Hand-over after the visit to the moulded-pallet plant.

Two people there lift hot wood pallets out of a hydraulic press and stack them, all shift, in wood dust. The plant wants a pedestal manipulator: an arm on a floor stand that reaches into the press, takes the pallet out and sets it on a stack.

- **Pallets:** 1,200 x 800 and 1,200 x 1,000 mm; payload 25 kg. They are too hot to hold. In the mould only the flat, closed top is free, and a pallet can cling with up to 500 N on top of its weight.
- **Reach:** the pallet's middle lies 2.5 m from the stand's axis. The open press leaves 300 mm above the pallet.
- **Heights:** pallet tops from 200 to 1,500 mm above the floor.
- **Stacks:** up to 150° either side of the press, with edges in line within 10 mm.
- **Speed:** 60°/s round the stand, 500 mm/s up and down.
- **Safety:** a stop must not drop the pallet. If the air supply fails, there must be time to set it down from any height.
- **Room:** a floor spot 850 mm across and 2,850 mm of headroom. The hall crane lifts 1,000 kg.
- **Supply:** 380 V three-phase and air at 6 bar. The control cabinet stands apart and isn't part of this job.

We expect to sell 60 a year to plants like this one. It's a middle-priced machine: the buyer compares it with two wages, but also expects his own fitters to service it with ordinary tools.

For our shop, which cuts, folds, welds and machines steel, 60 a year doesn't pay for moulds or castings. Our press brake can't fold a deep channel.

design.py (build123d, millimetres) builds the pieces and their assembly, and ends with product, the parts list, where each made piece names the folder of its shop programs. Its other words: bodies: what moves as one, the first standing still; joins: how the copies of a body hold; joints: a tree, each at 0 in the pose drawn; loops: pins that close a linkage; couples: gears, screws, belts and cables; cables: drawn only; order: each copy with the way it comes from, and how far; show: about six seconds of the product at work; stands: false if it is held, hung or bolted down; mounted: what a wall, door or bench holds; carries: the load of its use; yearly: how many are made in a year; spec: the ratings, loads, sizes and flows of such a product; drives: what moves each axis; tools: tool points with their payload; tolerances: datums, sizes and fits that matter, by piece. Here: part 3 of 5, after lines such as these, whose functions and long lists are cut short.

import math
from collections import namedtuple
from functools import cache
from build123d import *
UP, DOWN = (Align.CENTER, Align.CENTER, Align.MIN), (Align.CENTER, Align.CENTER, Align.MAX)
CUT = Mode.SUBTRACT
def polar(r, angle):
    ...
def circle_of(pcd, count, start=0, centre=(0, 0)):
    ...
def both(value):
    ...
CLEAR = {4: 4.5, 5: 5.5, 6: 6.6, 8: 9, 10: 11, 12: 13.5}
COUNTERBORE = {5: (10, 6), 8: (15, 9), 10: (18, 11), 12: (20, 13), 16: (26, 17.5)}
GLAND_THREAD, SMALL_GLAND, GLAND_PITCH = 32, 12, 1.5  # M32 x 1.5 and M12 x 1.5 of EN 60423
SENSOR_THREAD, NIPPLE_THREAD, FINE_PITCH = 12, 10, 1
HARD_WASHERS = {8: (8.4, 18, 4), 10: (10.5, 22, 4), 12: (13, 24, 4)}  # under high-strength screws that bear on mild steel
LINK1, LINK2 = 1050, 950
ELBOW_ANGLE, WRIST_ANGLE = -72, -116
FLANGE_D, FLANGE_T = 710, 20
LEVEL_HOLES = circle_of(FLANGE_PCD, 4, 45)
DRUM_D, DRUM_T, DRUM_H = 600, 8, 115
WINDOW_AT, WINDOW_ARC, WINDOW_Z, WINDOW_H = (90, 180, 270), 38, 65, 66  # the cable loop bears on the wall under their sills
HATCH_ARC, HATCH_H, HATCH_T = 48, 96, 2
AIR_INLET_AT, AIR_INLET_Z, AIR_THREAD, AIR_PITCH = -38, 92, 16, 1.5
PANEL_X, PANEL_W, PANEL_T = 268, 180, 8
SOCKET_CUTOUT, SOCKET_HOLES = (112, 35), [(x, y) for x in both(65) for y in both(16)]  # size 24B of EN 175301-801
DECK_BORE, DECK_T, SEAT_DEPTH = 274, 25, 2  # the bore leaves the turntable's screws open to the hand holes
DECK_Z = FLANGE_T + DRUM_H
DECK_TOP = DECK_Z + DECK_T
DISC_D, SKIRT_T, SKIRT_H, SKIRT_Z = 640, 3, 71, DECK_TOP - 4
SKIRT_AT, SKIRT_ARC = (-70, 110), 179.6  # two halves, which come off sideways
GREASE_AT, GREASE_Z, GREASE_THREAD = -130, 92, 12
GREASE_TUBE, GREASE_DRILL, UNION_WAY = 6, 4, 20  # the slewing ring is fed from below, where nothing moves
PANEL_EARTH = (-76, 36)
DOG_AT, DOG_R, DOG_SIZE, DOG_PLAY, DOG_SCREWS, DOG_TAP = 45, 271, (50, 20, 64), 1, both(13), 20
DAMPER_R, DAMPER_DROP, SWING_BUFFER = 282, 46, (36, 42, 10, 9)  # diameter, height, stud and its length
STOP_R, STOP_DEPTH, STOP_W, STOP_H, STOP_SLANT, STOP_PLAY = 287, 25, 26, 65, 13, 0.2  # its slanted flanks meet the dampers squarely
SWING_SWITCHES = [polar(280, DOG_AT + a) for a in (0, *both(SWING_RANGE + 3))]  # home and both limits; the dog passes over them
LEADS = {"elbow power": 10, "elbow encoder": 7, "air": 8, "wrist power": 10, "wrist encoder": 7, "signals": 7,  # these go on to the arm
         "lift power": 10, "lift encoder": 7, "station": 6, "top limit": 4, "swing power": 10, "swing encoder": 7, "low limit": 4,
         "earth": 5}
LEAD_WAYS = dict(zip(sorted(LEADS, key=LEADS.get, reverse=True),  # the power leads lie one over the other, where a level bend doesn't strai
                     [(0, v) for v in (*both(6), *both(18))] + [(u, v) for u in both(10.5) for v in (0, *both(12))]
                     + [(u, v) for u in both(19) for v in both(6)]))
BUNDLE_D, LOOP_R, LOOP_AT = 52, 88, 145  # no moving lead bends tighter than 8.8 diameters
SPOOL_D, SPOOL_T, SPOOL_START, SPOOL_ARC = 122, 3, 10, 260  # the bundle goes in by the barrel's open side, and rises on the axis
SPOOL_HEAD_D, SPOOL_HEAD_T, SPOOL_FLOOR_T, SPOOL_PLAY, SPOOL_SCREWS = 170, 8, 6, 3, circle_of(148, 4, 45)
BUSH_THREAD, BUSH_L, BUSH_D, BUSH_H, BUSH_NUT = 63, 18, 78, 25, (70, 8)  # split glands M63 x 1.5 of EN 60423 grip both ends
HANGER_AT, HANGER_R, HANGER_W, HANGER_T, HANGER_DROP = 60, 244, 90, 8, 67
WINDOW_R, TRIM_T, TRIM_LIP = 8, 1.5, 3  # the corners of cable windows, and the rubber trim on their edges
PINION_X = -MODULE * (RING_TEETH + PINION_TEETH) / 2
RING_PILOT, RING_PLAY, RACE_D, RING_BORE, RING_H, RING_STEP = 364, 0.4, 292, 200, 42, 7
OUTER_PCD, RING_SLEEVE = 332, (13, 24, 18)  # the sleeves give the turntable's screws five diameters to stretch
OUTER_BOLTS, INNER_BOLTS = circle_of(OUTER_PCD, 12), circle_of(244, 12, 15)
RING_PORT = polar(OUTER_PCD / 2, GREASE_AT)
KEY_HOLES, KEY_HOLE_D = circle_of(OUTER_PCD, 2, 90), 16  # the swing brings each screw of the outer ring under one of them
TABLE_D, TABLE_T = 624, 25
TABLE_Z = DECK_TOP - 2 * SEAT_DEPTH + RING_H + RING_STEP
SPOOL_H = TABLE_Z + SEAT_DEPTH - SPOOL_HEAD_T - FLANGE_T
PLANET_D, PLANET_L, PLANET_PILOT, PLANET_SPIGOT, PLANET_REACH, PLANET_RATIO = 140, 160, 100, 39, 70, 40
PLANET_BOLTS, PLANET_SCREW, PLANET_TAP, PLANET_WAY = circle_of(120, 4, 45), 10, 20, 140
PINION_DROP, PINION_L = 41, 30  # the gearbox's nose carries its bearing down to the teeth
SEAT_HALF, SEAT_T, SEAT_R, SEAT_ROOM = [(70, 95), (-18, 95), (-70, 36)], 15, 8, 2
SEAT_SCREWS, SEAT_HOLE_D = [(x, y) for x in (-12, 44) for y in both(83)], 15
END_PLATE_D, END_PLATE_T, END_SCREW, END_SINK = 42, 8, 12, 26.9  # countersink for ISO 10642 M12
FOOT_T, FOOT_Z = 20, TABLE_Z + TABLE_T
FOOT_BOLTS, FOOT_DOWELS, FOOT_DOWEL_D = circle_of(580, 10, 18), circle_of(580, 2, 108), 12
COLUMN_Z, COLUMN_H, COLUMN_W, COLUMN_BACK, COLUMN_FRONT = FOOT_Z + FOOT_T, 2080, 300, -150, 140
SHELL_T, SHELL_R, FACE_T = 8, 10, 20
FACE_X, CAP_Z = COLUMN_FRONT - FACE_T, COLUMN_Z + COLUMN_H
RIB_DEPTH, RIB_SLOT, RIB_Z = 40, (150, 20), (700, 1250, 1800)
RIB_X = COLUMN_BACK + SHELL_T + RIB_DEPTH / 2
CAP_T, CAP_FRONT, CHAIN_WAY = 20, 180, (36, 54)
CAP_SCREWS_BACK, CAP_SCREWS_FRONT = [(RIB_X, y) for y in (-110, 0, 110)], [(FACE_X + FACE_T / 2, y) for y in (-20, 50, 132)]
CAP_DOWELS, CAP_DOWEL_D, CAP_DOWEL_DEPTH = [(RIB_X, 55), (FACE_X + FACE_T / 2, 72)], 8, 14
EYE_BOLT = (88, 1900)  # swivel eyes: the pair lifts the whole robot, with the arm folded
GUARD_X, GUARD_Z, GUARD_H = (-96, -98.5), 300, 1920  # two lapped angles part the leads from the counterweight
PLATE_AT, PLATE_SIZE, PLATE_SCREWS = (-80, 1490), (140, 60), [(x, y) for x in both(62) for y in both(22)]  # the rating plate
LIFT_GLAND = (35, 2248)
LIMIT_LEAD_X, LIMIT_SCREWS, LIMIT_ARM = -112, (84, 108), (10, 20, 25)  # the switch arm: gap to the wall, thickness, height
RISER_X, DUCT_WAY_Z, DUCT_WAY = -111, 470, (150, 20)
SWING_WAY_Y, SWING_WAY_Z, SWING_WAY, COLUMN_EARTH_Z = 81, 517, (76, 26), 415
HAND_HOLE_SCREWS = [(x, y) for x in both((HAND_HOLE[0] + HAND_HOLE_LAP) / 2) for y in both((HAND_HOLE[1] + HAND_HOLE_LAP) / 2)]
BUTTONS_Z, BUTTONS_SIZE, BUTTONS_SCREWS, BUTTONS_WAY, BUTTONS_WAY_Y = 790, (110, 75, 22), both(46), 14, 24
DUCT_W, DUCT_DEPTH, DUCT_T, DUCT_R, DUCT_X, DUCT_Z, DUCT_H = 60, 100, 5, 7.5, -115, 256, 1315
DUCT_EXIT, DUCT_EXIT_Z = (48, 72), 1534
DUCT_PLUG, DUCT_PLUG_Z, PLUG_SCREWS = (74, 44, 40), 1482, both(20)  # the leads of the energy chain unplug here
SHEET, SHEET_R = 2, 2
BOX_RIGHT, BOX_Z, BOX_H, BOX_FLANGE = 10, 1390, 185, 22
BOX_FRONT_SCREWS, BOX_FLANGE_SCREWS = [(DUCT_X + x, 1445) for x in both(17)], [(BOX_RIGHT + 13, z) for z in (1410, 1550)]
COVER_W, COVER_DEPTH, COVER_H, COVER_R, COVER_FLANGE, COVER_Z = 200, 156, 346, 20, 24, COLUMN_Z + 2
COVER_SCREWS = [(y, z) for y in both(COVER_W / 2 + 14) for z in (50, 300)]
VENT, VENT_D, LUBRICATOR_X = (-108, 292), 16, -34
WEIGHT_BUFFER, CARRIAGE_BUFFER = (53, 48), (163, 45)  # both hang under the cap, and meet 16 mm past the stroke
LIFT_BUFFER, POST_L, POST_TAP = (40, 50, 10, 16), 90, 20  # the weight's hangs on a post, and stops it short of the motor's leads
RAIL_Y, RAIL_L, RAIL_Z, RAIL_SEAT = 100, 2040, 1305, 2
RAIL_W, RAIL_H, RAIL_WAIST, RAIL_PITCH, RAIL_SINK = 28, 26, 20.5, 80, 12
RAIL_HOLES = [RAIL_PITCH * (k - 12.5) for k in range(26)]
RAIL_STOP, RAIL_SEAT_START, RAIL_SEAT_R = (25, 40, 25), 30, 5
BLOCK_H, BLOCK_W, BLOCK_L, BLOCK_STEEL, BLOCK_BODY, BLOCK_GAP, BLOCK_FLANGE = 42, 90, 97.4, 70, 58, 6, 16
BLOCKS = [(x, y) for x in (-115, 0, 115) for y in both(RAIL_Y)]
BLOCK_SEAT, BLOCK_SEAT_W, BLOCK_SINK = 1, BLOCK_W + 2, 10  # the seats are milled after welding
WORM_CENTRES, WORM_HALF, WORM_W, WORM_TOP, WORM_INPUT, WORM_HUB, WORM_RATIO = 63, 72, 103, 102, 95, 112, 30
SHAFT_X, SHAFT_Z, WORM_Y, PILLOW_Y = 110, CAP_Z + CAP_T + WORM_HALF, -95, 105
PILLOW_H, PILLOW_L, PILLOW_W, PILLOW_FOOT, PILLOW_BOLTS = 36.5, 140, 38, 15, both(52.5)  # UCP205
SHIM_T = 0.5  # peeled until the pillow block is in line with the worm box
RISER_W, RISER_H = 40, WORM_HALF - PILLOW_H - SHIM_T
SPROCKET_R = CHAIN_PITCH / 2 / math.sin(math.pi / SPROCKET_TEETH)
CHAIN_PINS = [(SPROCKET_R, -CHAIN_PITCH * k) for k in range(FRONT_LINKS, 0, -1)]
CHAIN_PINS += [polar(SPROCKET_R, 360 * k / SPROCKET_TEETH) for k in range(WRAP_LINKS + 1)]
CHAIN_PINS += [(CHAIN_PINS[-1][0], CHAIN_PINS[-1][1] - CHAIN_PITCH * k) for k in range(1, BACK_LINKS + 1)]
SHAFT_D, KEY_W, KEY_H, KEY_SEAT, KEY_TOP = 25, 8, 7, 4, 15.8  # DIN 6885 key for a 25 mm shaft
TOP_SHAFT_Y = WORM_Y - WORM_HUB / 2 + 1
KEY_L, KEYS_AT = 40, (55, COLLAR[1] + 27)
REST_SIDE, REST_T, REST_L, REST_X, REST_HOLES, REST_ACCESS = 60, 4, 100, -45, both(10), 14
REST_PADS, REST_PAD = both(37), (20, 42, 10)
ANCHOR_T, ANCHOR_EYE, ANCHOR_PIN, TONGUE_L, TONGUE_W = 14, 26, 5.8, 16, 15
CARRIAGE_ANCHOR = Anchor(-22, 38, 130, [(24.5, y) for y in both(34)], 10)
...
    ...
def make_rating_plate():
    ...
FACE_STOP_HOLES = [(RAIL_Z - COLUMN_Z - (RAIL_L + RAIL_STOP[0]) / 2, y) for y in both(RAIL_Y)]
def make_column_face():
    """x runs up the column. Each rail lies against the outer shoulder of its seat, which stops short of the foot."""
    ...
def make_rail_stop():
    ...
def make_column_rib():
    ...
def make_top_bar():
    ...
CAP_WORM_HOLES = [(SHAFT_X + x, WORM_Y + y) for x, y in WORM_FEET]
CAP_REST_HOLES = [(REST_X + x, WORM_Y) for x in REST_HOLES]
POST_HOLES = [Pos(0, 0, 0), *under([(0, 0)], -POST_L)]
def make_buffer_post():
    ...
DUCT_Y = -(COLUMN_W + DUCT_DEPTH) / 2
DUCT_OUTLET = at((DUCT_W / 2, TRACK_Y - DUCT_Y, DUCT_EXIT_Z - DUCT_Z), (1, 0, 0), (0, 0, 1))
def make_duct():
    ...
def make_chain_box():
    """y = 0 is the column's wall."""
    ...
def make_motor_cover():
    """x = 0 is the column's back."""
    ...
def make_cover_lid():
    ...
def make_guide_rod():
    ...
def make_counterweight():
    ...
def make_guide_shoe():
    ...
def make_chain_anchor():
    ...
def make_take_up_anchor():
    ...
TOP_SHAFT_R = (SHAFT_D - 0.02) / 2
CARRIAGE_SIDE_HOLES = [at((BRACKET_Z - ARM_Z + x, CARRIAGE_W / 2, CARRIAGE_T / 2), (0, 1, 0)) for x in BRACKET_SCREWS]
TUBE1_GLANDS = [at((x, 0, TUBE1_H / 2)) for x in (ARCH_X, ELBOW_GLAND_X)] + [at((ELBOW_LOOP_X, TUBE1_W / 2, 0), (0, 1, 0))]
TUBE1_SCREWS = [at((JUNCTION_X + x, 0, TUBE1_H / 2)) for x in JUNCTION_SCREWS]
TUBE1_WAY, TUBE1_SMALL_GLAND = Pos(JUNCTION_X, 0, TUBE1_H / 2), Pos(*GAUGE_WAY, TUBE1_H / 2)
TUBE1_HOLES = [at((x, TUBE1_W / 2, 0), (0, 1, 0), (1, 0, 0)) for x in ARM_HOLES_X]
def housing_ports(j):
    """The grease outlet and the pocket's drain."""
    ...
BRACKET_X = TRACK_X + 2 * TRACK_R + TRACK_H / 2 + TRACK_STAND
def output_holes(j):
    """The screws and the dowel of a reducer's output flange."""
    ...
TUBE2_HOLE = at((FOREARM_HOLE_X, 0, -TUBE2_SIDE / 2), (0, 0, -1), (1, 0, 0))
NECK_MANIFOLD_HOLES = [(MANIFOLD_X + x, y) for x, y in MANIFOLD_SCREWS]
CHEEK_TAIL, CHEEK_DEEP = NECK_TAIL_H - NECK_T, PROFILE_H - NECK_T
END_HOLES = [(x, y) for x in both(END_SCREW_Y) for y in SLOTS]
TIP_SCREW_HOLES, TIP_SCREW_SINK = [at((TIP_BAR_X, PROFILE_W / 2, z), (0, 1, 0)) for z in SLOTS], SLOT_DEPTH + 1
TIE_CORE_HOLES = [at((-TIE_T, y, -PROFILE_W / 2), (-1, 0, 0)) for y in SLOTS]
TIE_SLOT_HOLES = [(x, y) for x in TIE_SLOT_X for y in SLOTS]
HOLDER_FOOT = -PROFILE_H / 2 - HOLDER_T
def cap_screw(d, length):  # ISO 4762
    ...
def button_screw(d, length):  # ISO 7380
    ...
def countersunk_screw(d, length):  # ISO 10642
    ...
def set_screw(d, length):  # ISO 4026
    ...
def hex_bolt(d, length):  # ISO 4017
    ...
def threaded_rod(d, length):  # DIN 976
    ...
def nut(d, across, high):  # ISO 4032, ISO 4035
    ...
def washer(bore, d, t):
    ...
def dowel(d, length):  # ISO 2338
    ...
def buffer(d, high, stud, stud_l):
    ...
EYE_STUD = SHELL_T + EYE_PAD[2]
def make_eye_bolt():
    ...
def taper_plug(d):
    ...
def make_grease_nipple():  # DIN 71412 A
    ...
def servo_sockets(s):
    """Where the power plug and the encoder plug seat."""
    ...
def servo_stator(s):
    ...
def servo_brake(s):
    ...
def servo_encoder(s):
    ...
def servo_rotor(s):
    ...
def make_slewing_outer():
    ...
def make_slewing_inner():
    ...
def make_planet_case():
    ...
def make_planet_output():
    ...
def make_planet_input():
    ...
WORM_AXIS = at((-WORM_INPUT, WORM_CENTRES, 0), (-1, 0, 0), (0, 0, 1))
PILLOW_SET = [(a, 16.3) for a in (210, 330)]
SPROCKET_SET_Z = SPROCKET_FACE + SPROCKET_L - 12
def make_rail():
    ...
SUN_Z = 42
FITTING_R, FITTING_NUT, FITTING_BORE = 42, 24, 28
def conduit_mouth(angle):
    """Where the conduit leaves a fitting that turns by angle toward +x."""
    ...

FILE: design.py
def conduit_fitting(angle):
    with BuildPart() as fitting:
        rod(GLAND_THREAD, -10, 0)
        hexagon(38, 0, 6)
        rod(FITTING_BORE, -10, 6, CUT)
        if angle:
            with BuildSketch(Plane.XY.offset(6)):
                Circle(18)
                Circle(FITTING_BORE / 2, mode=CUT)
            revolve(axis=Axis((FITTING_R, 0, 6), (0, 1, 0)), revolution_arc=angle)
        with Locations(conduit_mouth(angle)):
            add(revolved((FITTING_BORE / 2, -FITTING_NUT), (20.5, -FITTING_NUT), (20.5, -1), (19.5, 0), (CONDUIT_D / 2 + 0.3, 0),
                         (CONDUIT_D / 2 + 0.3, -20), (FITTING_BORE / 2, -20)))
    return fitting.part


def gland(thread, bore):
    with BuildPart() as part:
        rod(thread, -8, 0)
        hexagon(thread + 4, 0, 5)
        add(revolved((0, 5), (thread / 2 + 1, 5), (thread / 2 + 1, 0.4 * thread + 7), (bore / 2 + 2, 0.55 * thread + 8),
                     (0, 0.55 * thread + 8)))
        rod(bore, -8, thread + 10, CUT)
    return part.part


def make_cable_bush():
    with BuildPart() as bush:
        rod(BUSH_THREAD, -BUSH_L, 0)
        rod(BUSH_D, 0, 4)
        hexagon(BUSH_THREAD + 2, 4, BUSH_H)
        for name, d in LEADS.items():
            drill([(*LEAD_WAYS[name], BUSH_H)], d, BUSH_L + BUSH_H)
    return bush.part


def edge_trim(size, wall):
    """A rubber channel round the edge of a cable window."""
    with BuildPart() as trim:
        for grown, top, depth, mode in ((TRIM_LIP, TRIM_T, TRIM_T, Mode.ADD), (0, 0, wall, Mode.ADD), (TRIM_LIP, -wall, TRIM_T, Mode.ADD),
                                        (-TRIM_T, TRIM_T, wall + 2 * TRIM_T, CUT)):
            with BuildSketch(Plane.XY.offset(top)):
                RectangleRounded(size[0] + 2 * grown, size[1] + 2 * grown, WINDOW_R + grown)
            extrude(amount=-depth, mode=mode)
    return trim.part


PUSH_IN_Z, PUSH_IN_REACH = 16, 22


def push_in(thread, tube, ways=(1,), length=6):
    """An elbow toward +x, or a tee."""
    with BuildPart() as fitting:
        rod(thread, -length, 0)
        hexagon(thread + 3, 0, 6)
        rod(tube + 3, 6, PUSH_IN_Z + tube / 2 + 2)
        for way in ways:
            with Locations(at((0, 0, PUSH_IN_Z), (way, 0, 0))):
                rod(tube + 5, 0, PUSH_IN_REACH)
        for way in ways:
            drill([at((way * PUSH_IN_REACH, 0, PUSH_IN_Z), (way, 0, 0))], tube, PUSH_IN_REACH)
        rod(tube - 3, -length, PUSH_IN_Z, CUT)
    return fitting.part


UNION_H, INLET_L, TUBE_IN = 20, 22, 12


def make_ring_union():
    with BuildPart() as union:
        rod(NIPPLE_THREAD, -6, 0)
        hexagon(13, 0, 6)
        rod(GREASE_TUBE + 6, 6, UNION_H)
        rod(GREASE_TUBE, UNION_H - TUBE_IN, UNION_H, CUT)
        rod(GREASE_DRILL, -6, UNION_H, CUT)
    return union.part


def make_grease_inlet():
    """A nipple outside the wall, and a socket for the tube inside."""
    with BuildPart() as inlet:
        rod(GREASE_THREAD, -DRUM_T, 0)
        rod(GREASE_TUBE + 4, -INLET_L, -DRUM_T)
        hexagon(14, 0, 5)
        with Locations((0, 0, 5)):
            add(make_grease_nipple())
        rod(GREASE_TUBE, -INLET_L, TUBE_IN - INLET_L, CUT)
        rod(2.5, -INLET_L, 5, CUT)
    return inlet.part


SENSOR_L = 60


def make_sensor():
    """Its face is z = 0."""
    return revolved((0, 0), (SENSOR_THREAD / 2, 0), (SENSOR_THREAD / 2, SENSOR_L - 8), (4, SENSOR_L - 8), (3, SENSOR_L), (0, SENSOR_L))


def clip_eye(d):
    return at((0, -clip_drop(d), d / 2 + 2.2), (1, 0, 0))


def p_clip(d):
    """Its tab lies on z = 0 round the screw; the loop's axis runs along x."""
    with BuildPart() as clip:
        with Locations(clip_eye(d)):
            Cylinder(d / 2 + 2, 15)
        with Locations((0, 8)):
            Box(15, clip_drop(d) + 5, 2, align=(Align.CENTER, Align.MAX, Align.MIN))
        with Locations(clip_eye(d)):
            Cylinder(d / 2 + 0.2, 15, mode=CUT)
        drill([(0, 0, 2)], CLEAR[6], 2)
    return clip.part


def make_base_socket():
    with BuildPart() as socket:
        with BuildSketch():
            RectangleRounded(140, 43, 4)
        extrude(amount=4)
        Box(118, 41, 28, align=UP)
        Box(SOCKET_CUTOUT[0] - 4, SOCKET_CUTOUT[1] - 4, 12, align=DOWN)  # the insert's terminals
        drill(lifted(SOCKET_HOLES, 4), CLEAR[4], 4)
    return socket.part


HOOD_TOP = 100


def make_base_plug():
    with BuildPart() as hood:
        with BuildSketch(Plane.XY.offset(28)):
            RectangleRounded(120, 43, 5)
        extrude(amount=48, taper=2)
        rod(40, 76, HOOD_TOP)
    return hood.part

def make_button_panel():
    with BuildPart() as panel:
        with BuildSketch():
            RectangleRounded(*BUTTONS_SIZE[:2], 6)
        extrude(amount=BUTTONS_SIZE[2])
        with Locations(*[(x, -20, BUTTONS_SIZE[2]) for x in (-26, 0, 26)]):
            rod(17, 0, 5)
        drill([(x, 0, BUTTONS_SIZE[2]) for x in BUTTONS_SCREWS], CLEAR[4], BUTTONS_SIZE[2])
    return panel.part


def make_stop_button():
    return revolved((0, 0), (10, 0), (10, 8), (15, 8), (15, 14), (10, 18), (0, 19))


def make_lubricator():
    return revolved((0, -12), (NIPPLE_THREAD / 2, -12), (NIPPLE_THREAD / 2, 0), (12, 0), (22, 12), (22, 62), (17, 66), (17, 80), (0, 80))


def make_vent():
    return revolved((0, -12), (VENT_D / 2, -12), (VENT_D / 2, 0), (12, 0), (12, 5), (8, 10), (0, 11))


def make_gauge():
    return revolved((0, -16), (4, -16), (4, -GUSSET_T), (NIPPLE_THREAD / 2, -GUSSET_T), (NIPPLE_THREAD / 2, 0), (9, 0), (9, 12), (25, 12),
                    (26, 34), (23, 35), (0, 36))


def screwed_block(size, screws, screw, r):
    with BuildPart() as block:
        with BuildSketch():
            RectangleRounded(*size[:2], r)
        extrude(amount=size[2])
        chamfer(block.faces().sort_by(Axis.Z)[-1].edges(), r / 2)
        drill([(x, 0, size[2]) for x in screws], CLEAR[screw], size[2])
    return block.part


def make_junction_box():
    with BuildPart() as box:
        add(screwed_block(JUNCTION_SIZE, JUNCTION_SCREWS, 5, 6))
        drill([(x, 0, JUNCTION_SIZE[2]) for x in JUNCTION_SCREWS], COUNTERBORE[5][0], JUNCTION_SIZE[2] - 10)
    return box.part


def harness_plug(size):
    """A plug in its socket; the leads pass along y."""
    return screwed_block(size, PLUG_SCREWS, 5, 4)


def make_manifold():
    with BuildPart() as manifold:
        with BuildSketch():
            RectangleRounded(*MANIFOLD_SIZE[:2], 4)
        extrude(amount=MANIFOLD_SIZE[2])
        drill(under(MANIFOLD_SCREWS), 6, MANIFOLD_TAP)
    return manifold.part


VALVE_STUBS, VALVE_STUB_L = ((4, 8), (-4.5, 7)), 8  # air inlet and solenoid socket: place and diameter


def make_vacuum_valve():
    with BuildPart() as valve:
        add(screwed_block(VALVE_SIZE, VALVE_SCREWS, 4, 2))
        for x, d in VALVE_STUBS:
            with Locations((x, 0, 0)):
                Cylinder(d / 2, VALVE_STUB_L, align=DOWN)
        with Locations(at((0, 0, VALVE_SIZE[2] / 2), (1, 0, 0))):  # outlet
            rod(13, VALVE_SIZE[0] / 2 - 2, VALVE_SIZE[0] / 2 + 10)
    return valve.part


G8, G4 = 9.73, 13.16  # G1/8 and G1/4 of ISO 228
LIMITER_PORT = Pos(LIMITER_X, 0, EJECTOR_SIZE[2])


def make_ejector():
    with BuildPart() as ejector:
        add(screwed_block(EJECTOR_SIZE, EJECTOR_SCREWS, 4, 4))
        with Locations(at((0, 0, EJECTOR_SIZE[2] / 2), (1, 0, 0))):  # air inlet and vacuum port
            rod(VACUUM_TUBE + 5, EJECTOR_SIZE[0] / 2 - 2, EJECTOR_SIZE[0] / 2 + 10)
            rod(13, -EJECTOR_SIZE[0] / 2 - 10, 2 - EJECTOR_SIZE[0] / 2)
        drill([LIMITER_PORT], G8, 8)
    return ejector.part


def make_vacuum_limiter():
    with BuildPart() as limiter:
        rod(G8, -6, 0)
        hexagon(14, 0, 6)
        rod(13, 6, LIMITER_H)
        rod(5, -6, LIMITER_H, CUT)
    return limiter.part


RECEIVER_AXIS, RECEIVER_WALL, RECEIVER_END = RECEIVER_FOOT[2] + 2 + RECEIVER_D / 2, 2, 12
RECEIVER_SCREWS = [(x, y) for x, y in zip(both(RECEIVER_L / 2 + 15), SLOTS)]
RECEIVER_PORTS = [Pos(x - RECEIVER_L / 2, 0, RECEIVER_AXIS + RECEIVER_D / 2 + 10) for x in (40, 90)]  # inlet and outlet


def make_receiver():
    """It lies along x, on two feet."""
    with BuildPart() as receiver:
        with Locations(at((0, 0, RECEIVER_AXIS), (1, 0, 0))):
            Cylinder(RECEIVER_D / 2, RECEIVER_L)
        fillet(receiver.edges().filter_by(GeomType.CIRCLE), RECEIVER_D / 5)
        with Locations(*[(x, 0) for x in both(RECEIVER_L / 2 + 5)]):
            Box(*RECEIVER_FOOT, align=UP)
        with Locations(*[(x, 0) for x in both(RECEIVER_L / 2 - 20)]):
            Box(10, RECEIVER_FOOT[1] - 10, RECEIVER_AXIS / 2, align=UP)
        with Locations(*RECEIVER_PORTS):
            rod(14, -14, 0)
        with Locations(at((0, 0, RECEIVER_AXIS), (1, 0, 0))):
            Cylinder(RECEIVER_D / 2 - RECEIVER_WALL, RECEIVER_L - 2 * RECEIVER_END, mode=CUT)
        drill(RECEIVER_PORTS, 6, RECEIVER_D / 2)
        drill(lifted(RECEIVER_SCREWS, RECEIVER_FOOT[2]), CLEAR[8], RECEIVER_FOOT[2])
    return receiver.part


def make_light_pole():
    r, top = LIGHT_D / 2, LIGHT_POLE + LIGHT_BASE
    with BuildPart() as pole:
        add(revolved((5, -10), (LIGHT_THREAD / 2, -10), (LIGHT_THREAD / 2, 0), (9, 0), (9, LIGHT_POLE - 14), (14, LIGHT_POLE - 14),
                     (14, LIGHT_POLE), (r - 5, LIGHT_POLE), (r, LIGHT_POLE + 8), (r, top), (5, top)))
        hexagon(26, 0, 14)
        rod(10, 0, 14, CUT)
    return pole.part


def make_light_tier():
    r = LIGHT_D / 2
    return revolved((0, 0), (r - 1, 0), (r, 1), (r, LIGHT_TIER - 2), (r - 2, LIGHT_TIER), (0, LIGHT_TIER))


def make_cup_stem():
    with BuildPart() as stem:
        rod(STEM_THREAD, *STEM_GUIDE)
        rod(12, -STEM_DOWN + 16, STEM_UP - 12)
        for z in range(-STEM_DOWN + 20, STEM_GUIDE[0] - 3, 7):
            rod(16, z, z + 2.5)
        hexagon(19, -STEM_DOWN, -STEM_DOWN + 16)
        hexagon(13, STEM_UP - 12, STEM_UP)
        rod(6, -STEM_DOWN, STEM_UP, CUT)
        rod(G4, -STEM_DOWN, 12 - STEM_DOWN, CUT)
        rod(G8, STEM_UP - 8, STEM_UP, CUT)
    return stem.part


def make_cup_plate():
    r = CUP_D / 2
    return revolved((3, 9), (G4 / 2, 9), (G4 / 2, 0), (14, 0), (14, -5), (r - 4, -5), (r - 2, -7), (r - 2, -14), (3, -14))


def make_cup_lip():
    r = CUP_D / 2
    return revolved((r - 16, -14), (r - 2, -14), (r, -15), (r, -5 - CUP_H), (r - 8, -5 - CUP_H), (r - 16, -18))


# Where everything sits

def along(way, origin):
    """x points up, z the given way."""
    return at(origin, way, (0, 0, 1))


def upright(x, y, z):
    """For a plate drawn in the xz plane; it grows toward -y."""
    return at((x, y, z), (0, -1, 0), (1, 0, 0))


def level(r, angle, z, sense=1):
    """On a circle about the origin: z runs round it, y points up."""
    return at((*polar(r, angle), z), (*polar(sense, angle + 90), 0), (*polar(-sense, angle), 0))


def axis(place):
    return place.z_axis.direction


def on(frame, points, z):
    return [frame * Pos(x, y, z) for x, y in points]


def below(frame, points, z):
    return [frame * p for p in under(points, z)]


def raised(frame, places, by):
    return [frame * p * Pos(0, 0, by) for p in places]


X, Y, Z = Vector(1, 0, 0), Vector(0, 1, 0), Vector(0, 0, 1)
FLOOR, DRUM, COLUMN, CAP = Pos(0, 0, 0), Pos(0, 0, FLANGE_T), Pos(0, 0, COLUMN_Z), Pos(0, 0, CAP_Z)
SOCKET = at((PANEL_X + PANEL_T, 0, FLANGE_T + DRUM_H / 2), X, Y)
SKIRTS = [Rot(0, 0, a) * Pos(0, 0, SKIRT_Z + SKIRT_H / 2) for a in SKIRT_AT]
AIR_INLET, GREASE_INLET, PURGE_INLET = DRUM * AIR_PORT, DRUM * GREASE_PORT, SKIRTS[0] * SKIRT_PORT
RING, TABLE, SEAT = Pos(0, 0, DECK_TOP - SEAT_DEPTH), Pos(0, 0, TABLE_Z), Pos(PINION_X, 0, FOOT_Z)
RING_UNION, SPOOL_HEAD = RING * under([RING_PORT])[0], DRUM * Pos(0, 0, SPOOL_H)
SPOOL_CLIP = DRUM * Pos(*SPOOL_CLIP_HOLE) * Rot(0, 0, -90)
PLANET = SEAT * Pos(0, 0, SEAT_T)
PINION = PLANET * Pos(0, 0, -PINION_DROP - PINION_L)
HANGER, DOG = level(HANGER_R, HANGER_AT, DECK_Z - HANGER_DROP) * Pos(0, 0, -HANGER_T), Rot(0, 0, DOG_AT) * Pos(DOG_R, 0, FOOT_Z)
FOOT, FACE, POST = Pos(0, 0, FOOT_Z), along(X, (FACE_X, 0, COLUMN_Z)), CAP * Pos(*WEIGHT_BUFFER)
DUCT, SERVICE_COVER, RATING_PLATE = Pos(DUCT_X, DUCT_Y, DUCT_Z), COLUMN * SERVICE_FACE, COLUMN * PLATE_FACE
EARTHS = [SOCKET * at((*PANEL_EARTH, -PANEL_T), -Z), COLUMN * COLUMN_EARTH]
STOP = Rot(0, 0, DOG_AT + 180) * Pos(STOP_R, 0, DECK_Z)
SENSOR_GAP = 2
RAIL_FOOT = COLUMN_FRONT - RAIL_SEAT
COVER, BOX, BUTTONS = Pos(COLUMN_BACK, 0, COVER_Z), Pos(0, -COLUMN_W / 2, BOX_Z), at((COLUMN_BACK, 0, BUTTONS_Z), -X, -Y)
VENT_SEAT, LUBRICATOR = COVER * at((VENT[0], -COVER_W / 2, VENT[1]), -Y), COVER * Pos(LUBRICATOR_X, 0, COVER_H + SHEET)
WORM, SHAFT = upright(SHAFT_X, WORM_Y, SHAFT_Z), at((SHAFT_X, 0, SHAFT_Z), Y, X)
PILLOW, REST = CAP * Pos(SHAFT_X, PILLOW_Y, CAP_T + RISER_H + SHIM_T), CAP * Pos(REST_X, WORM_Y, CAP_T + REST_SIDE / 2)
CARRIAGE, UPPER_ARM, BRACKET = along(X, (CARRIAGE_X, 0, ARM_Z)), Pos(0, 0, ARM_Z), Pos(BRACKET_X, -CARRIAGE_W / 2, BRACKET_Z)
CARRIAGE_EYE = Pos(SHAFT_X + SPROCKET_R, 0, ARM_Z + CARRIAGE_H / 2)
WEIGHT_EYE = Pos(SHAFT_X + CHAIN_PINS[-1][0], 0, WEIGHT_TOP + TAKE_UP)
DUCT_SOCKET = at((DUCT_X + DUCT_W / 2, TRACK_Y, DUCT_PLUG_Z), X, Y)
ARM_SOCKET = UPPER_ARM * at((ARM_HOLES_X[1], TUBE1_T - TUBE1_W / 2, 0), Y, Z)
TRACK_FIXED, TRACK_MOVING = along(X, (TRACK_X, TRACK_Y, TRACK_Z)), along(-X, (TRACK_X + 2 * TRACK_R, TRACK_Y, TRACK_END_Z))
ELBOW_CASE = Pos(LINK1, 0, ELBOW_Z)
ELBOW_OUT = ELBOW_CASE * Rot(0, 0, ELBOW_ANGLE)
HUB, FOREARM = ELBOW_OUT * Pos(0, 0, HUB_Z - ELBOW_Z), ELBOW_OUT * Pos(0, 0, TUBE2_Z - ELBOW_Z)
WRIST_CASE = ELBOW_OUT * Pos(LINK2, 0, WRIST_Z - ELBOW_Z)
WRIST_OUT = WRIST_CASE * Rot(0, 0, WRIST_ANGLE)
NECK, BOOM = WRIST_OUT * Pos(0, 0, OUTPUT_RECESS - NECK_T), WRIST_OUT * Pos(0, 0, BOOM_Z - WRIST_Z)
AHEAD, ACROSS, OUTWARD = BOOM.x_axis.direction, BOOM.y_axis.direction, FOREARM.x_axis.direction
NECK_FLOOR, NECK_END_PLATE = NECK * Pos(FLOOR_X, 0, -CHEEK_TAIL - CHEEK_T), BOOM * at((NECK_END, 0, 0), X, Y)
MANIFOLD, RECEIVER = NECK * at((MANIFOLD_X, 0, 0), -Z, X), BOOM * at((RECEIVER_X, FRAME_W / 2 - PROFILE_W, 0), -Y, X)
LUG = ELBOW_CASE * upright(LUG_AT[0], LUG_AT[1] + LUG_T, ELBOW.top)
CLIP = LUG * Pos(*LUG_HOLE) * Rot(0, 180, 0)
LIGHT = FOREARM * Pos(*LIGHT_AT, TUBE2_SIDE / 2)
GAUGE_SEAT = upright(ARM_X + GAUGE[0], -GUSSET_Y - GUSSET_T / 2, TUBE1_TOP + GAUGE[1])
SERVOS = {"Swing": (SWING_SERVO, PLANET * Pos(0, 0, PLANET_L) * Rot(0, 0, 90)), "Lift": (LIFT_SERVO, WORM * WORM_AXIS),
          "Elbow": (ELBOW_SERVO, ELBOW_CASE * Pos(0, 0, MOTOR_SEAT) * Rot(0, 0, 180)),
          "Wrist": (WRIST_SERVO, WRIST_CASE * Pos(0, 0, MOTOR_SEAT) * Rot(0, 0, 180))}
MOTOR = {name: frame for name, (_, frame) in SERVOS.items()}
CHEEK_FACES = [NECK * at((0, side * NECK_W / 2, CHEEK_AXIS), side * Y, X) for side in both(1)]
BOOM_SIDES = [BOOM * at((0, side * FRAME_W / 2, 0), side * Y, X) for side in both(1)]
HOLDERS = [BOOM * Pos(x, side * y, 0) * Rot(0, 0, side * way) for side in both(1)
           for x, y, way in [(FRAME_X + PROFILE_W, ROOT_CUP_Y, 0)] + [(x, FRAME_W / 2, 90) for x in CUP_X]]
ROOT_SEATS, RAIL_FACES = [[holder * at((0, 0, z), X, Y) for k, holder in enumerate(HOLDERS) if (k % 3 > 0) == on_rail for z in SLOTS]
                          for on_rail in (False, True)]
STEMS = [holder * Pos(STEM_OUT, 0, HOLDER_FOOT) for holder in HOLDERS]
STEM_PORTS = [at((stem * Pos(0, 0, STEM_UP)).position, Z, -AHEAD if k % 3 else ACROSS * (1 - k // 3 * 2))
              for k, stem in enumerate(STEMS)]  # x points to the ejector


def track_headings(step=0):
    """The way that each link of the energy chain runs, with the carriage raised by twice as many pitches as step."""
    return [-90] * (FIXED_RUN - step) + [-90 + TRACK_BEND * (k + 0.5) for k in range(180 // TRACK_BEND)] + [90] * (MOVING_RUN + step)


TRACK_PINS = [Vector(TRACK_X, TRACK_Y, TRACK_Z)]
for heading in track_headings():
    TRACK_PINS.append(TRACK_PINS[-1] + X.rotate(Axis.Y, -heading) * TRACK_PITCH)

SETS = {
    "Hatch": [DRUM * Rot(0, 0, a) * Pos(0, 0, DRUM_H / 2) for a in WINDOW_AT],
    "Swing buffer": raised(DOG, DAMPER_SEATS, 0),
    "Switch arm": [Pos(0, COLUMN_W / 2, z - LIMIT_ARM[2] / 2) for z in LIMIT_Z],
    "Proximity switch": under(SWING_SWITCHES, FOOT_Z - DOG_SIZE[2] - SENSOR_GAP)
                        + [at((LIMIT_X, CARRIAGE_W / 2 + SENSOR_GAP, z), Y) for z in LIMIT_Z],
    "Ring sleeve": below(RING, INNER_BOLTS, RING_STEP),
    "Seat washer": on(PLANET, SEAT_SCREWS, 0),
    "Foot plug": on(COLUMN, KEY_HOLES, 0),
    "Rail stop": on(FACE, FACE_STOP_HOLES, FACE_T),
    "Column rib": [Pos(RIB_X, 0, z) for z in RIB_Z],
    "Rib trim": [Pos(RIB_X, 0, z + SHELL_T) * Rot(0, 0, 90) for z in RIB_Z],
    "Cable bush": [HANGER * Pos(0, 0, HANGER_T), SPOOL_HEAD * Pos(0, 0, SPOOL_HEAD_T) * Rot(0, 0, -90)],
    "Bush nut": [plate * Rot(180, 0, 0) for plate in (HANGER, SPOOL_HEAD)],
    "Cable guard": [Pos(x, 0, GUARD_Z + GUARD_H / 2) * Rot(turn, 0, 0) for x, turn in zip(GUARD_X, (180, 0))],
    "Rest pad": on(REST, [(x, 0) for x in REST_PADS], REST_SIDE / 2),
    "Guide rod": on(CAP, RODS, -ROD_L),
    "Guide shoe": on(FLOOR, RODS, WEIGHT_TOP) + [p * Rot(180, 0, 0) for p in on(FLOOR, RODS, WEIGHT_TOP - WEIGHT_SIZE[2])],
    "Rail": [along(X, (RAIL_FOOT, y, RAIL_Z)) for y in both(RAIL_Y)],
    "Rail block": on(CARRIAGE, BLOCKS, BLOCK_SEAT - BLOCK_H),
    "Eye bolt": [COLUMN * on_side(side, *EYE_BOLT) for side in both(1)],
    "Small gland": [COLUMN * on_side(1, LIMIT_LEAD_X, z) for z in LIMIT_Z] + [UPPER_ARM * TUBE1_SMALL_GLAND],
    "Motor gland": [COLUMN * on_side(-1, *LIFT_GLAND), UPPER_ARM * TUBE1_GLANDS[1], FOREARM * Pos(*WRIST_GLAND, TUBE2_SIDE / 2)],
    "Key": [SHAFT * along(X, (SHAFT_D / 2 - KEY_SEAT, 0, TOP_SHAFT_Y + z)) for z in KEYS_AT],
    "End plate": [PINION * Rot(180, 0, 0), WORM * Pos(0, 0, WORM_HUB / 2)],
    "Lower gusset": [upright(ARM_X, y + GUSSET_T / 2, ARM_Z - TUBE1_H / 2) for y in both(GUSSET_Y)],
    "Upper gusset": [upright(ARM_X, y + GUSSET_T / 2, TUBE1_TOP) for y in both(GUSSET_Y)],
    "Arm cover": raised(UPPER_ARM, TUBE1_HOLES, 0) + [FOREARM * TUBE2_HOLE],
    "Hub rib": [FOREARM * Pos(0, 0, HUB_RIB_Z - side * HUB_RIB_T / 2) * Rot(90 - 90 * side, 0, 0) for side in both(1)],
    "Elbow washer": below(ELBOW_OUT, output_holes(ELBOW)[0], OUTPUT_RECESS - HUB_ROOF),
    "Wrist washer": below(WRIST_OUT, output_holes(WRIST)[0], OUTPUT_RECESS - NECK_T),
    **{f"{name} grease nipple": below(out, [(0, 0)], 0) for name, out in (("Elbow", ELBOW_OUT), ("Wrist", WRIST_OUT))},
    **{f"{name} grease plug": raised(case, housing_ports(j)[:1], -1)
       for name, j, case in (("Elbow", ELBOW, ELBOW_CASE), ("Wrist", WRIST, WRIST_CASE))},
    "Track link": [Pos(pin) * Rot(0, -heading, 0) for pin, heading in zip(TRACK_PINS, track_headings())],
    "Conduit elbow": [UPPER_ARM * at((ELBOW_LOOP_X, TUBE1_W / 2, 0), Y, X)],
    "Conduit bend": [FOREARM * at((WRIST_LOOP_X, 0, TUBE2_SIDE / 2), Z, Y), NECK_FLOOR * at((0, 0, 0), -Z, -X),
                     FOREARM * at((LOOP_END_X, 0, TUBE2_SIDE / 2), Z, -Y)],
    "Power plug": [frame * servo_sockets(s)[0] for s, frame in SERVOS.values()],
    "Encoder plug": [frame * servo_sockets(s)[1] for s, frame in SERVOS.values()],
    "Neck cheek": [NECK * upright(0, y + CHEEK_T / 2, 0) for y in both((NECK_W - CHEEK_T) / 2)],
    "Vacuum valve": [face * Pos(VALVE_X, 0) for face in CHEEK_FACES],
    "Ejector": [face * Pos(EJECTOR_X, 0) for face in CHEEK_FACES],
    "Boom rail": [BOOM * Pos(FRAME_X + PROFILE_W, side * (FRAME_W - PROFILE_W) / 2, 0) * Rot(90 - 90 * side, 0, 0) for side in both(1)],
    "Tie plate": [side * Pos(FRAME_X, 0) for side in BOOM_SIDES],
    "Root slot nut": [NECK_END_PLATE * at((x, y, END_T + SLOT_LIP), -Z, X) for x, y in END_HOLES] + raised(FLOOR, ROOT_SEATS, -SLOT_LIP),
    "Rail slot nut": [p for side in BOOM_SIDES
                      for p in on(side * Pos(FRAME_X, 0), TIE_SLOT_HOLES, -SLOT_LIP)] + raised(FLOOR, RAIL_FACES, -SLOT_LIP)
                     + on(RECEIVER, RECEIVER_SCREWS, -SLOT_LIP),
    "Cup holder": HOLDERS,
    "Cup stem": STEMS,
    "Cup plate": raised(FLOOR, STEMS, -STEM_DOWN),
    "Cup lip": raised(FLOOR, STEMS, -STEM_DOWN),
    "Cup tee": [port for k, port in enumerate(STEM_PORTS) if k % 3 < 2],
    "Cup elbow": STEM_PORTS[2::3],
}
SETS["Shoe sleeve"] = [p for shoe in SETS["Guide shoe"] for p in on(shoe, SHOE_SCREWS, 0)]
SETS["Vacuum limiter"] = [ejector * LIMITER_PORT for ejector in SETS["Ejector"]]
SETS["Eye pad"] = raised(FLOOR, SETS["Eye bolt"], -EYE_STUD)


def sunk(screw):
    return COUNTERBORE[screw][1]


def drive_screws(name, j, case, out, lengths):
    """The fasteners of a cycloidal joint."""
    washers, pin = SETS[f"{name} washer"], output_holes(j)[1]
    return {f"{name} case screw": (CAP_HEAD, j.screw, 30, below(case, circle_of(j.pcd, CASE_BOLTS), CASE_FLANGE)),
            f"{name} output screw": (CAP_HEAD, j.output_screw, lengths[0], raised(FLOOR, washers, HARD_WASHERS[j.output_screw][2])),
            f"{name} dowel": (DOWEL, OUTPUT_DOWEL_D, 16, on(out, pin, -8)),
            f"{name} gear screw": (CAP_HEAD, 6, lengths[1], below(case, [(0, 0)], SUN_Z))}


# Screws are class 8.8; 10.9 at the slewing ring and the gearbox seat, and 12.9 at the reducers, where each bears on hardened steel.
# All but the earth screws and the slewing ring's get medium thread locker; the ring's are checked for torque after running in.
# The elbow motor's screws get thread sealant, as their holes open into the grease room.
# Standard fasteners: standard, thread, length (a nut's pitch, if it is fine) and places
CAP_HEAD, BUTTON_HEAD, SUNK_HEAD, HEX_HEAD, GRUB = "ISO4762", "ISO7380", "ISO10642", "ISO4017", "ISO4026"
DOWEL, NUT, THIN_NUT, WASHER, STUD = "ISO2338", "ISO4032", "ISO4035", "ISO7089", "ROD"
LEVEL_BOLT_L, GRUB_L = 70, 20
WASHERS = {6: (6.4, 12, 1.6), 8: (8.4, 16, 1.6), 10: (10.5, 20, 2)}
FASTENERS = {
    "Levelling bolt": (HEX_HEAD, 16, LEVEL_BOLT_L, on(FLOOR, LEVEL_HOLES, LEVEL_BOLT_L)),
    "Levelling nut": (NUT, 16, None, on(DRUM, LEVEL_HOLES, 0)),
    "Hatch screw": (BUTTON_HEAD, 5, 10, [DRUM * radial(DRUM_D / 2 + HATCH_T, a, z) for a, z in DRUM_SCREWS]),
    "Socket screw": (CAP_HEAD, 4, 12, on(SOCKET, SOCKET_HOLES, 4)),
    "Skirt screw": (BUTTON_HEAD, 5, 10, raised(Pos(0, 0, SKIRT_Z), SKIRT_RING_HOLES, SKIRT_T)),
    "Switch nut": (THIN_NUT, SENSOR_THREAD, FINE_PITCH, under(SWING_SWITCHES, DECK_Z) + [arm * LIMIT_ARM_HOLES[-1] for arm in SETS["Switch arm"]]),
    "Switch arm screw": (CAP_HEAD, 6, 30, [arm * hole for arm in SETS["Switch arm"] for hole in LIMIT_ARM_HOLES[:-1]]),
    "Ring screw": (CAP_HEAD, 12, 50, on(RING, OUTER_BOLTS, RING_H - sunk(12))),
    "Turntable screw": (CAP_HEAD, 12, 80, raised(FLOOR, SETS["Ring sleeve"], RING_SLEEVE[2])),
    "Spool screw": (CAP_HEAD, 6, 30, on(TABLE, SPOOL_SCREWS, TABLE_T)),
    "Spool clip screw": (BUTTON_HEAD, 6, 8, [SPOOL_CLIP * Pos(0, 0, 2)]),
    "Dog screw": (CAP_HEAD, 10, 25, on(COLUMN, FOOT_DOG_HOLES, -sunk(10))),
    "Gearbox screw": (CAP_HEAD, PLANET_SCREW, 30, below(SEAT, PLANET_BOLTS, 0)),
    "Seat screw": (CAP_HEAD, 12, 40, raised(FLOOR, SETS["Seat washer"], HARD_WASHERS[12][2])),
    "Jack screw": (GRUB, 8, GRUB_L, raised(FOOT, [JACK_HOLE], GRUB_L - JACK_WALL - SEAT_ROOM)),
    "Earth washer": (WASHER, 6, None, EARTHS),
    "Earth screw": (CAP_HEAD, 6, 10, raised(FLOOR, EARTHS, WASHERS[6][2])),
    "Service screw": (BUTTON_HEAD, 5, 10, on(SERVICE_COVER, HAND_HOLE_SCREWS, SHEET)),
    "Plate screw": (BUTTON_HEAD, 4, 8, on(RATING_PLATE, PLATE_SCREWS, SHEET)),
    "End screw": (SUNK_HEAD, END_SCREW, 25, raised(FLOOR, SETS["End plate"], END_PLATE_T)),
    "Foot screw": (CAP_HEAD, 12, 30, on(COLUMN, FOOT_BOLTS, -sunk(12))),
    "Foot dowel": (DOWEL, FOOT_DOWEL_D, 36, on(FLOOR, FOOT_DOWELS, FOOT_Z - 18)),
    "Rail screw": (CAP_HEAD, 8, 30, [rail * Pos(x, 0, RAIL_H - RAIL_SINK) for rail in SETS["Rail"] for x in RAIL_HOLES]),
    "Rail stop screw": (CAP_HEAD, 8, 40, raised(FLOOR, SETS["Rail stop"], RAIL_STOP[2])),

    "Guard screw": (BUTTON_HEAD, 4, 12, [COLUMN * hole for side in both(1) for hole in guard_holes(side)]),
    "Cap screw": (CAP_HEAD, 10, 25, on(CAP, CAP_SCREWS_BACK + CAP_SCREWS_FRONT + RODS, CAP_T - sunk(10))),
    "Post screw": (CAP_HEAD, 10, 25, [POST * Pos(0, 0, CAP_T - sunk(10))]),
    "Cap dowel": (DOWEL, CAP_DOWEL_D, 28, on(CAP, CAP_DOWELS, -12)),
    "Worm box screw": (CAP_HEAD, 8, 25, below(CAP, CAP_WORM_HOLES, sunk(8))),
    "Rest screw": (CAP_HEAD, 6, 16, on(CAP, CAP_REST_HOLES, CAP_T + REST_T)),
    "Pillow washer": (WASHER, 10, None, on(PILLOW, [(x, 0) for x in PILLOW_BOLTS], PILLOW_FOOT)),
    "Pillow screw": (CAP_HEAD, 10, 70, on(PILLOW, [(x, 0) for x in PILLOW_BOLTS], PILLOW_FOOT + WASHERS[10][2])),
    "Sprocket screw": (GRUB, 8, GRUB_L, [SHAFT * radial(TOP_SHAFT_R + GRUB_L, 90, SPROCKET_SET_Z)]),
    "Pillow set screw": (GRUB, 6, 4, [SHAFT * radial(TOP_SHAFT_R + 4, a, PILLOW_Y + z) for a, z in PILLOW_SET]),
    "Shoe washer": (WASHER, 8, None, raised(FLOOR, SETS["Shoe sleeve"], SHOE_T)),
    "Shoe screw": (CAP_HEAD, 8, 35, raised(FLOOR, SETS["Shoe sleeve"], SHOE_T + WASHERS[8][2])),
    "Carriage anchor screw": (CAP_HEAD, CARRIAGE_ANCHOR.screw, 30, on(CARRIAGE_EYE, CARRIAGE_ANCHOR.holes, ANCHOR_T)),
    "Take-up stud": (STUD, WEIGHT_ANCHOR.screw, STUD_L, on(WEIGHT_EYE, WEIGHT_ANCHOR.holes, STUD_L - STUD_IN - TAKE_UP)),
    "Take-up nut": (NUT, WEIGHT_ANCHOR.screw, None, on(WEIGHT_EYE, WEIGHT_ANCHOR.holes, ANCHOR_T)),
    "Take-up lock nut": (NUT, WEIGHT_ANCHOR.screw, None, below(WEIGHT_EYE, WEIGHT_ANCHOR.holes, 0)),
    "Cover screw": (BUTTON_HEAD, 5, 10, [COVER * at((-SHEET, y, z), -X) for y, z in COVER_SCREWS]),
    "Vent nut": (THIN_NUT, VENT_D, GLAND_PITCH, below(VENT_SEAT, [(0, 0)], -SHEET)),
    "Lubricator nut": (THIN_NUT, NIPPLE_THREAD, FINE_PITCH, below(LUBRICATOR, [(0, 0)], -SHEET)),
    "Panel screw": (CAP_HEAD, 4, 30, on(BUTTONS, [(x, 0) for x in BUTTONS_SCREWS], BUTTONS_SIZE[2])),
    "Box screw": (BUTTON_HEAD, 5, 8,
                  [at((x, -COLUMN_W / 2 - y - SHEET, z), -Y) for y, row in ((DUCT_DEPTH, BOX_FRONT_SCREWS), (0, BOX_FLANGE_SCREWS))
                   for x, z in row]),
    "Fixed end screw": (BUTTON_HEAD, 5, 16, on(TRACK_FIXED, TRACK_END_SCREWS, TRACK_BAR - TRACK_H / 2)),
    "Moving end screw": (BUTTON_HEAD, 5, 14, below(TRACK_MOVING, TRACK_END_SCREWS, -TRACK_H / 2 - TRACK_STAND - BRACKET_T)),
    "Block screw": (CAP_HEAD, 10, 30, on(CARRIAGE, CARRIAGE_HOLES, CARRIAGE_T - BLOCK_SINK)),
    "Bracket screw": (CAP_HEAD, 6, 14, raised(CARRIAGE, CARRIAGE_SIDE_HOLES, BRACKET_T)),
    "Distributor screw": (CAP_HEAD, 5, 16, raised(UPPER_ARM, TUBE1_SCREWS, 10)),
    "Duct plug screw": (CAP_HEAD, 5, 45, on(DUCT_SOCKET, [(x, 0) for x in PLUG_SCREWS], DUCT_PLUG[2])),
    "Arm plug screw": (CAP_HEAD, 5, 45, on(ARM_SOCKET, [(x, 0) for x in PLUG_SCREWS], ARM_PLUG[2])),
    "Arm cover screw": (BUTTON_HEAD, 5, 8, [p for cover in SETS["Arm cover"] for p in on(cover, ARM_COVER_SCREWS, SHEET)]),
    "Clip screw": (BUTTON_HEAD, 6, 16, [CLIP * Pos(0, 0, 2)]),
    "Clip nut": (NUT, 6, None, [LUG * Pos(*LUG_HOLE, LUG_T)]),
    "Hub cover screw": (BUTTON_HEAD, 4, 10, below(HUB, HUB_SCREWS, HUB_RECESS_H - SHEET)),
    **{f"{name} motor screw": (CAP_HEAD, s.screw, 35 if name == "Elbow" else 25, on(frame, circle_of(s.pcd, 4, 45), SERVO_FLANGE))
       for name, (s, frame) in SERVOS.items()},
    **drive_screws("Elbow", ELBOW, ELBOW_CASE, ELBOW_OUT, (40, 40)),
    **drive_screws("Wrist", WRIST, WRIST_CASE, WRIST_OUT, (30, 45)),
    "Valve screw": (CAP_HEAD, 4, 30, [p * Pos(x, 0, VALVE_SIZE[2]) for p in SETS["Vacuum valve"] for x in VALVE_SCREWS]),
    "Ejector screw": (CAP_HEAD, 4, 30, [p * Pos(x, 0, EJECTOR_SIZE[2]) for p in SETS["Ejector"] for x in EJECTOR_SCREWS]),
    "Manifold screw": (CAP_HEAD, 6, 25, on(NECK, NECK_MANIFOLD_HOLES, NECK_T)),
    "Receiver screw": (BUTTON_HEAD, 8, 16, on(RECEIVER, RECEIVER_SCREWS, RECEIVER_FOOT[2])),
    "Root washer": (WASHER, 8, None, below(NECK_END_PLATE, END_HOLES, 0)),
    "Root screw": (CAP_HEAD, 8, 25, below(NECK_END_PLATE, END_HOLES, -WASHERS[8][2])),
    "Tie screw": (BUTTON_HEAD, 8, 16, [p for tie in SETS["Tie plate"] for p in on(tie, TIE_SLOT_HOLES, TIE_T)]),
    "Core screw": (CAP_HEAD, CORE_THREAD, 80, [tie * hole for tie in SETS["Tie plate"] for hole in TIE_CORE_HOLES]),
    "Tip screw": (CAP_HEAD, CORE_THREAD, 50,
                  [side * Pos(FRAME_X + PROFILE_W + TIP_BAR_X, y, -TIP_SCREW_SINK) for side in BOOM_SIDES for y in SLOTS]),
    "Holder screw": (BUTTON_HEAD, 8, 16, raised(FLOOR, ROOT_SEATS + RAIL_FACES, HOLDER_T)),
    "Lower stem nut": (THIN_NUT, STEM_THREAD, GLAND_PITCH, raised(FLOOR, STEMS, -8)),
    "Upper stem nut": (THIN_NUT, STEM_THREAD, GLAND_PITCH, raised(FLOOR, STEMS, HOLDER_T)),
}
SETS.update({name: row[3] for name, row in FASTENERS.items()})


def fastener(name):
    standard, d, length, _ = FASTENERS[name]
    if standard in (NUT, THIN_NUT):
        across, high, thin = {6: (10, 5.2, 3.2), 10: (16, 8.4, 5), 12: (18, 10.8, 6), 16: (24, 14.8, 8)}[d]
        return nut(d, across, high if standard == NUT else thin)
    if standard == WASHER:
        return washer(*WASHERS[d])
    return {CAP_HEAD: cap_screw, BUTTON_HEAD: button_screw, SUNK_HEAD: countersunk_screw, HEX_HEAD: hex_bolt, GRUB: set_screw,
            DOWEL: dowel, STUD: threaded_rod}[standard](d, length)


@cache
def shared(make, *sizes):
    """One solid for all copies of a piece."""
    return make(*sizes)


if __name__ == "__main__":
    assembly = Compound(children=[
        FLOOR * make_floor_flange(),  # Floor flange-1
        DRUM * make_drum(),  # Drum-1
        SOCKET * Pos(0, 0, -PANEL_T) * make_socket_panel(),  # Socket panel-1
        Pos(0, 0, DECK_Z) * make_deck(),  # Deck-1
        STOP * make_stop_block(),  # Stop block-1
        HANGER * make_bush_hanger(),  # Bush hanger-1
        *[p * shared(make_cable_bush) for p in SETS["Cable bush"]],  # Cable bush
        *[p * shared(nut, BUSH_THREAD, *BUSH_NUT) for p in SETS["Bush nut"]],  # Bush nut
        *[p * shared(fastener, "Earth washer") for p in SETS["Earth washer"]],  # Earth washer
        *[p * shared(fastener, "Earth screw") for p in SETS["Earth screw"]],  # Earth screw
        *[p * shared(make_hatch) for p in SETS["Hatch"]],  # Hatch
        *[p * shared(buffer, *SWING_BUFFER) for p in SETS["Swing buffer"]],  # Swing buffer
        SOCKET * make_base_socket(),  # Base socket-1
        SOCKET * make_base_plug(),  # Base plug-1
        AIR_INLET * push_in(AIR_THREAD, 10),  # Air inlet-1
        Pos(0, 0, SKIRT_Z) * make_skirt_ring(),  # Skirt ring-1
        SKIRTS[0] * make_skirt(),  # Skirt-1
        SKIRTS[1] * make_rear_skirt(),  # Rear skirt-1
        PURGE_INLET * push_in(NIPPLE_THREAD, 8),  # Purge inlet-1
        GREASE_INLET * make_grease_inlet(),  # Grease inlet-1
        RING_UNION * make_ring_union(),  # Ring union-1
        *[p * shared(make_sensor) for p in SETS["Proximity switch"]],  # Proximity switch
        *[p * shared(fastener, "Levelling bolt") for p in SETS["Levelling bolt"]],  # Levelling bolt
        *[p * shared(fastener, "Levelling nut") for p in SETS["Levelling nut"]],  # Levelling nut
        *[p * shared(fastener, "Hatch screw") for p in SETS["Hatch screw"]],  # Hatch screw
        *[p * shared(fastener, "Socket screw") for p in SETS["Socket screw"]],  # Socket screw
        *[p * shared(fastener, "Skirt screw") for p in SETS["Skirt screw"]],  # Skirt screw
        *[p * shared(fastener, "Switch nut") for p in SETS["Switch nut"]],  # Switch nut
        RING * make_slewing_outer(),  # Slewing outer ring-1
        RING * make_slewing_inner(),  # Slewing inner ring-1
        TABLE * make_turntable(),  # Turntable-1
        SPOOL_HEAD * make_spool_head(),  # Spool head-1
        DRUM * Pos(0, 0, SPOOL_H / 2) * Rot(0, 0, SPOOL_START + SPOOL_ARC / 2) * make_spool_barrel(),  # Spool barrel-1
        DRUM * Pos(0, 0, -SPOOL_FLOOR_T) * make_spool_floor(),  # Spool floor-1
        SPOOL_CLIP * p_clip(BUNDLE_D),  # Spool clip-1
        *[p * shared(fastener, "Spool clip screw") for p in SETS["Spool clip screw"]],  # Spool clip screw
        *[p * shared(fastener, "Spool screw") for p in SETS["Spool screw"]],  # Spool screw
        DOG * make_swing_dog(),  # Swing dog-1
        *[p * shared(fastener, "Dog screw") for p in SETS["Dog screw"]],  # Dog screw
        SEAT * make_gearbox_seat(),  # Gearbox seat-1
        PLANET * make_planet_case(),  # Swing gearbox case-1
        PLANET * make_planet_output(),  # Swing gearbox output-1
        PLANET * Rot(0, 0, 90) * make_planet_input(),  # Swing gearbox input-1
        PINION * make_pinion(),  # Pinion-1
        *[p * shared(make_end_plate) for p in SETS["End plate"]],  # End plate
        *[p * shared(fastener, "Ring screw") for p in SETS["Ring screw"]],  # Ring screw
        *[p * shared(washer, *RING_SLEEVE) for p in SETS["Ring sleeve"]],  # Ring sleeve
        *[p * shared(fastener, "Turntable screw") for p in SETS["Turntable screw"]],  # Turntable screw
        *[p * shared(fastener, "Gearbox screw") for p in SETS["Gearbox screw"]],  # Gearbox screw
        *[p * shared(washer, *HARD_WASHERS[12]) for p in SETS["Seat washer"]],  # Seat washer
        *[p * shared(fastener, "Seat screw") for p in SETS["Seat screw"]],  # Seat screw
        *[p * shared(fastener, "Jack screw") for p in SETS["Jack screw"]],  # Jack screw
        *[p * shared(fastener, "End screw") for p in SETS["End screw"]],  # End screw
        MOTOR["Swing"] * servo_stator(SWING_SERVO),  # Swing motor stator-1
        MOTOR["Swing"] * servo_brake(SWING_SERVO),  # Swing motor brake-1
        MOTOR["Swing"] * servo_encoder(SWING_SERVO),  # Swing motor encoder-1
        MOTOR["Swing"] * servo_rotor(SWING_SERVO),  # Swing motor rotor-1
        *[p * shared(fastener, "Swing motor screw") for p in SETS["Swing motor screw"]],  # Swing motor screw
        FOOT * make_column_foot(),  # Column foot-1
        *[p * shared(taper_plug, KEY_HOLE_D) for p in SETS["Foot plug"]],  # Foot plug
        COLUMN * make_left_shell(),  # Left shell-1
        COLUMN * make_right_shell(),  # Right shell-1
        FACE * make_column_face(),  # Column face-1
        *[p * shared(make_eye_pad) for p in SETS["Eye pad"]],  # Eye pad
        *[p * shared(make_column_rib) for p in SETS["Column rib"]],  # Column rib
        CAP * Pos(RIB_X, 0, -CAP_T) * make_top_bar(),  # Top bar-1
        DUCT * make_duct(),  # Duct-1
        DUCT_SOCKET * harness_plug(DUCT_PLUG),  # Duct plug-1
        *[p * shared(fastener, "Duct plug screw") for p in SETS["Duct plug screw"]],  # Duct plug screw
        *[p * shared(make_cable_guard) for p in SETS["Cable guard"]],  # Cable guard
        *[p * shared(fastener, "Guard screw") for p in SETS["Guard screw"]],  # Guard screw
        *[p * shared(make_switch_arm) for p in SETS["Switch arm"]],  # Switch arm
        *[p * shared(fastener, "Switch arm screw") for p in SETS["Switch arm screw"]],  # Switch arm screw
        SERVICE_COVER * make_service_cover(),  # Service cover-1
        *[p * shared(fastener, "Service screw") for p in SETS["Service screw"]],  # Service screw
        RATING_PLATE * make_rating_plate(),  # Rating plate-1
        *[p * shared(fastener, "Plate screw") for p in SETS["Plate screw"]],  # Plate screw
        *[p * shared(edge_trim, RIB_SLOT, SHELL_T) for p in SETS["Rib trim"]],  # Rib trim
        COLUMN * SWING_WAY_FACE * edge_trim(SWING_WAY, SHELL_T),  # Swing trim-1
        COLUMN * DUCT_WAY_FACE * Pos(0, 0, DUCT_T) * edge_trim(DUCT_WAY, SHELL_T + DUCT_T),  # Inlet trim-1
        DUCT * DUCT_OUTLET * edge_trim(DUCT_EXIT, DUCT_T),  # Outlet trim-1
        BOX * make_chain_box(),  # Chain box-1
        COVER * make_motor_cover(),  # Motor cover-1
        COVER * Pos(0, 0, COVER_H) * make_cover_lid(),  # Cover lid-1
        VENT_SEAT * make_vent(),  # Vent-1
        LUBRICATOR * make_lubricator(),  # Lubricator-1
        BUTTONS * make_button_panel(),  # Button panel-1
        BUTTONS * Pos(0, 14, BUTTONS_SIZE[2]) * make_stop_button(),  # Stop button-1
        *[p * shared(make_rail) for p in SETS["Rail"]],  # Rail
        *[p * shared(make_eye_bolt) for p in SETS["Eye bolt"]],  # Eye bolt
        *[p * shared(gland, SMALL_GLAND, 5) for p in SETS["Small gland"]],  # Small gland
        *[p * shared(gland, GLAND_THREAD, 22) for p in SETS["Motor gland"]],  # Motor gland
        POST * make_buffer_post(),  # Buffer post-1
        *[p * shared(fastener, "Post screw") for p in SETS["Post screw"]],  # Post screw
        POST * POST_HOLES[1] * shared(buffer, *LIFT_BUFFER),  # Weight buffer-1
        CAP * Pos(*CARRIAGE_BUFFER) * Rot(180, 0, 0) * shared(buffer, *LIFT_BUFFER),  # Carriage buffer-1
        *[p * shared(fastener, "Foot screw") for p in SETS["Foot screw"]],  # Foot screw
        *[p * shared(fastener, "Foot dowel") for p in SETS["Foot dowel"]],  # Foot dowel
        *[p * shared(fastener, "Rail screw") for p in SETS["Rail screw"]],  # Rail screw
        *[p * shared(make_rail_stop) for p in SETS["Rail stop"]],  # Rail stop
        *[p * shared(fastener, "Rail stop screw") for p in SETS["Rail stop screw"]],  # Rail stop screw
        *[p * shared(fastener, "Cover screw") for p in SETS["Cover screw"]],  # Cover screw
        *[p * shared(fastener, "Vent nut") for p in SETS["Vent nut"]],  # Vent nut
        *[p * shared(fastener, "Lubricator nut") for p in SETS["Lubricator nut"]],  # Lubricator nut
        *[p * shared(fastener, "Panel screw") for p in SETS["Panel screw"]],  # Panel screw
        *[p * shared(fastener, "Box screw") for p in SETS["Box screw"]],  # Box screw
        *[p * shared(make_guide_rod) for p in SETS["Guide rod"]],  # Guide rod
        Pos(WEIGHT_X, 0, WEIGHT_TOP) * make_counterweight(),  # Counterweight-1
        *[p * shared(make_guide_shoe) for p in SETS["Guide shoe"]],  # Guide shoe
        *[p * shared(washer, 8.4, SLEEVE_D, SHOE_T) for p in SETS["Shoe sleeve"]],  # Shoe sleeve
        CARRIAGE_EYE * make_chain_anchor(),  # Chain anchor-1
        WEIGHT_EYE * make_take_up_anchor(),  # Take-up anchor-1
        *[p * shared(fastener, "Shoe washer") for p in SETS["Shoe washer"]],  # Shoe washer
        *[p * shared(fastener, "Shoe screw") for p in SETS["Shoe screw"]],  # Shoe screw
        *[p * shared(fastener, "Take-up stud") for p in SETS["Take-up stud"]],  # Take-up stud
        *[p * shared(fastener, "Take-up nut") for p in SETS["Take-up nut"]],  # Take-up nut
        *[p * shared(fastener, "Take-up lock nut") for p in SETS["Take-up lock nut"]],  # Take-up lock nut
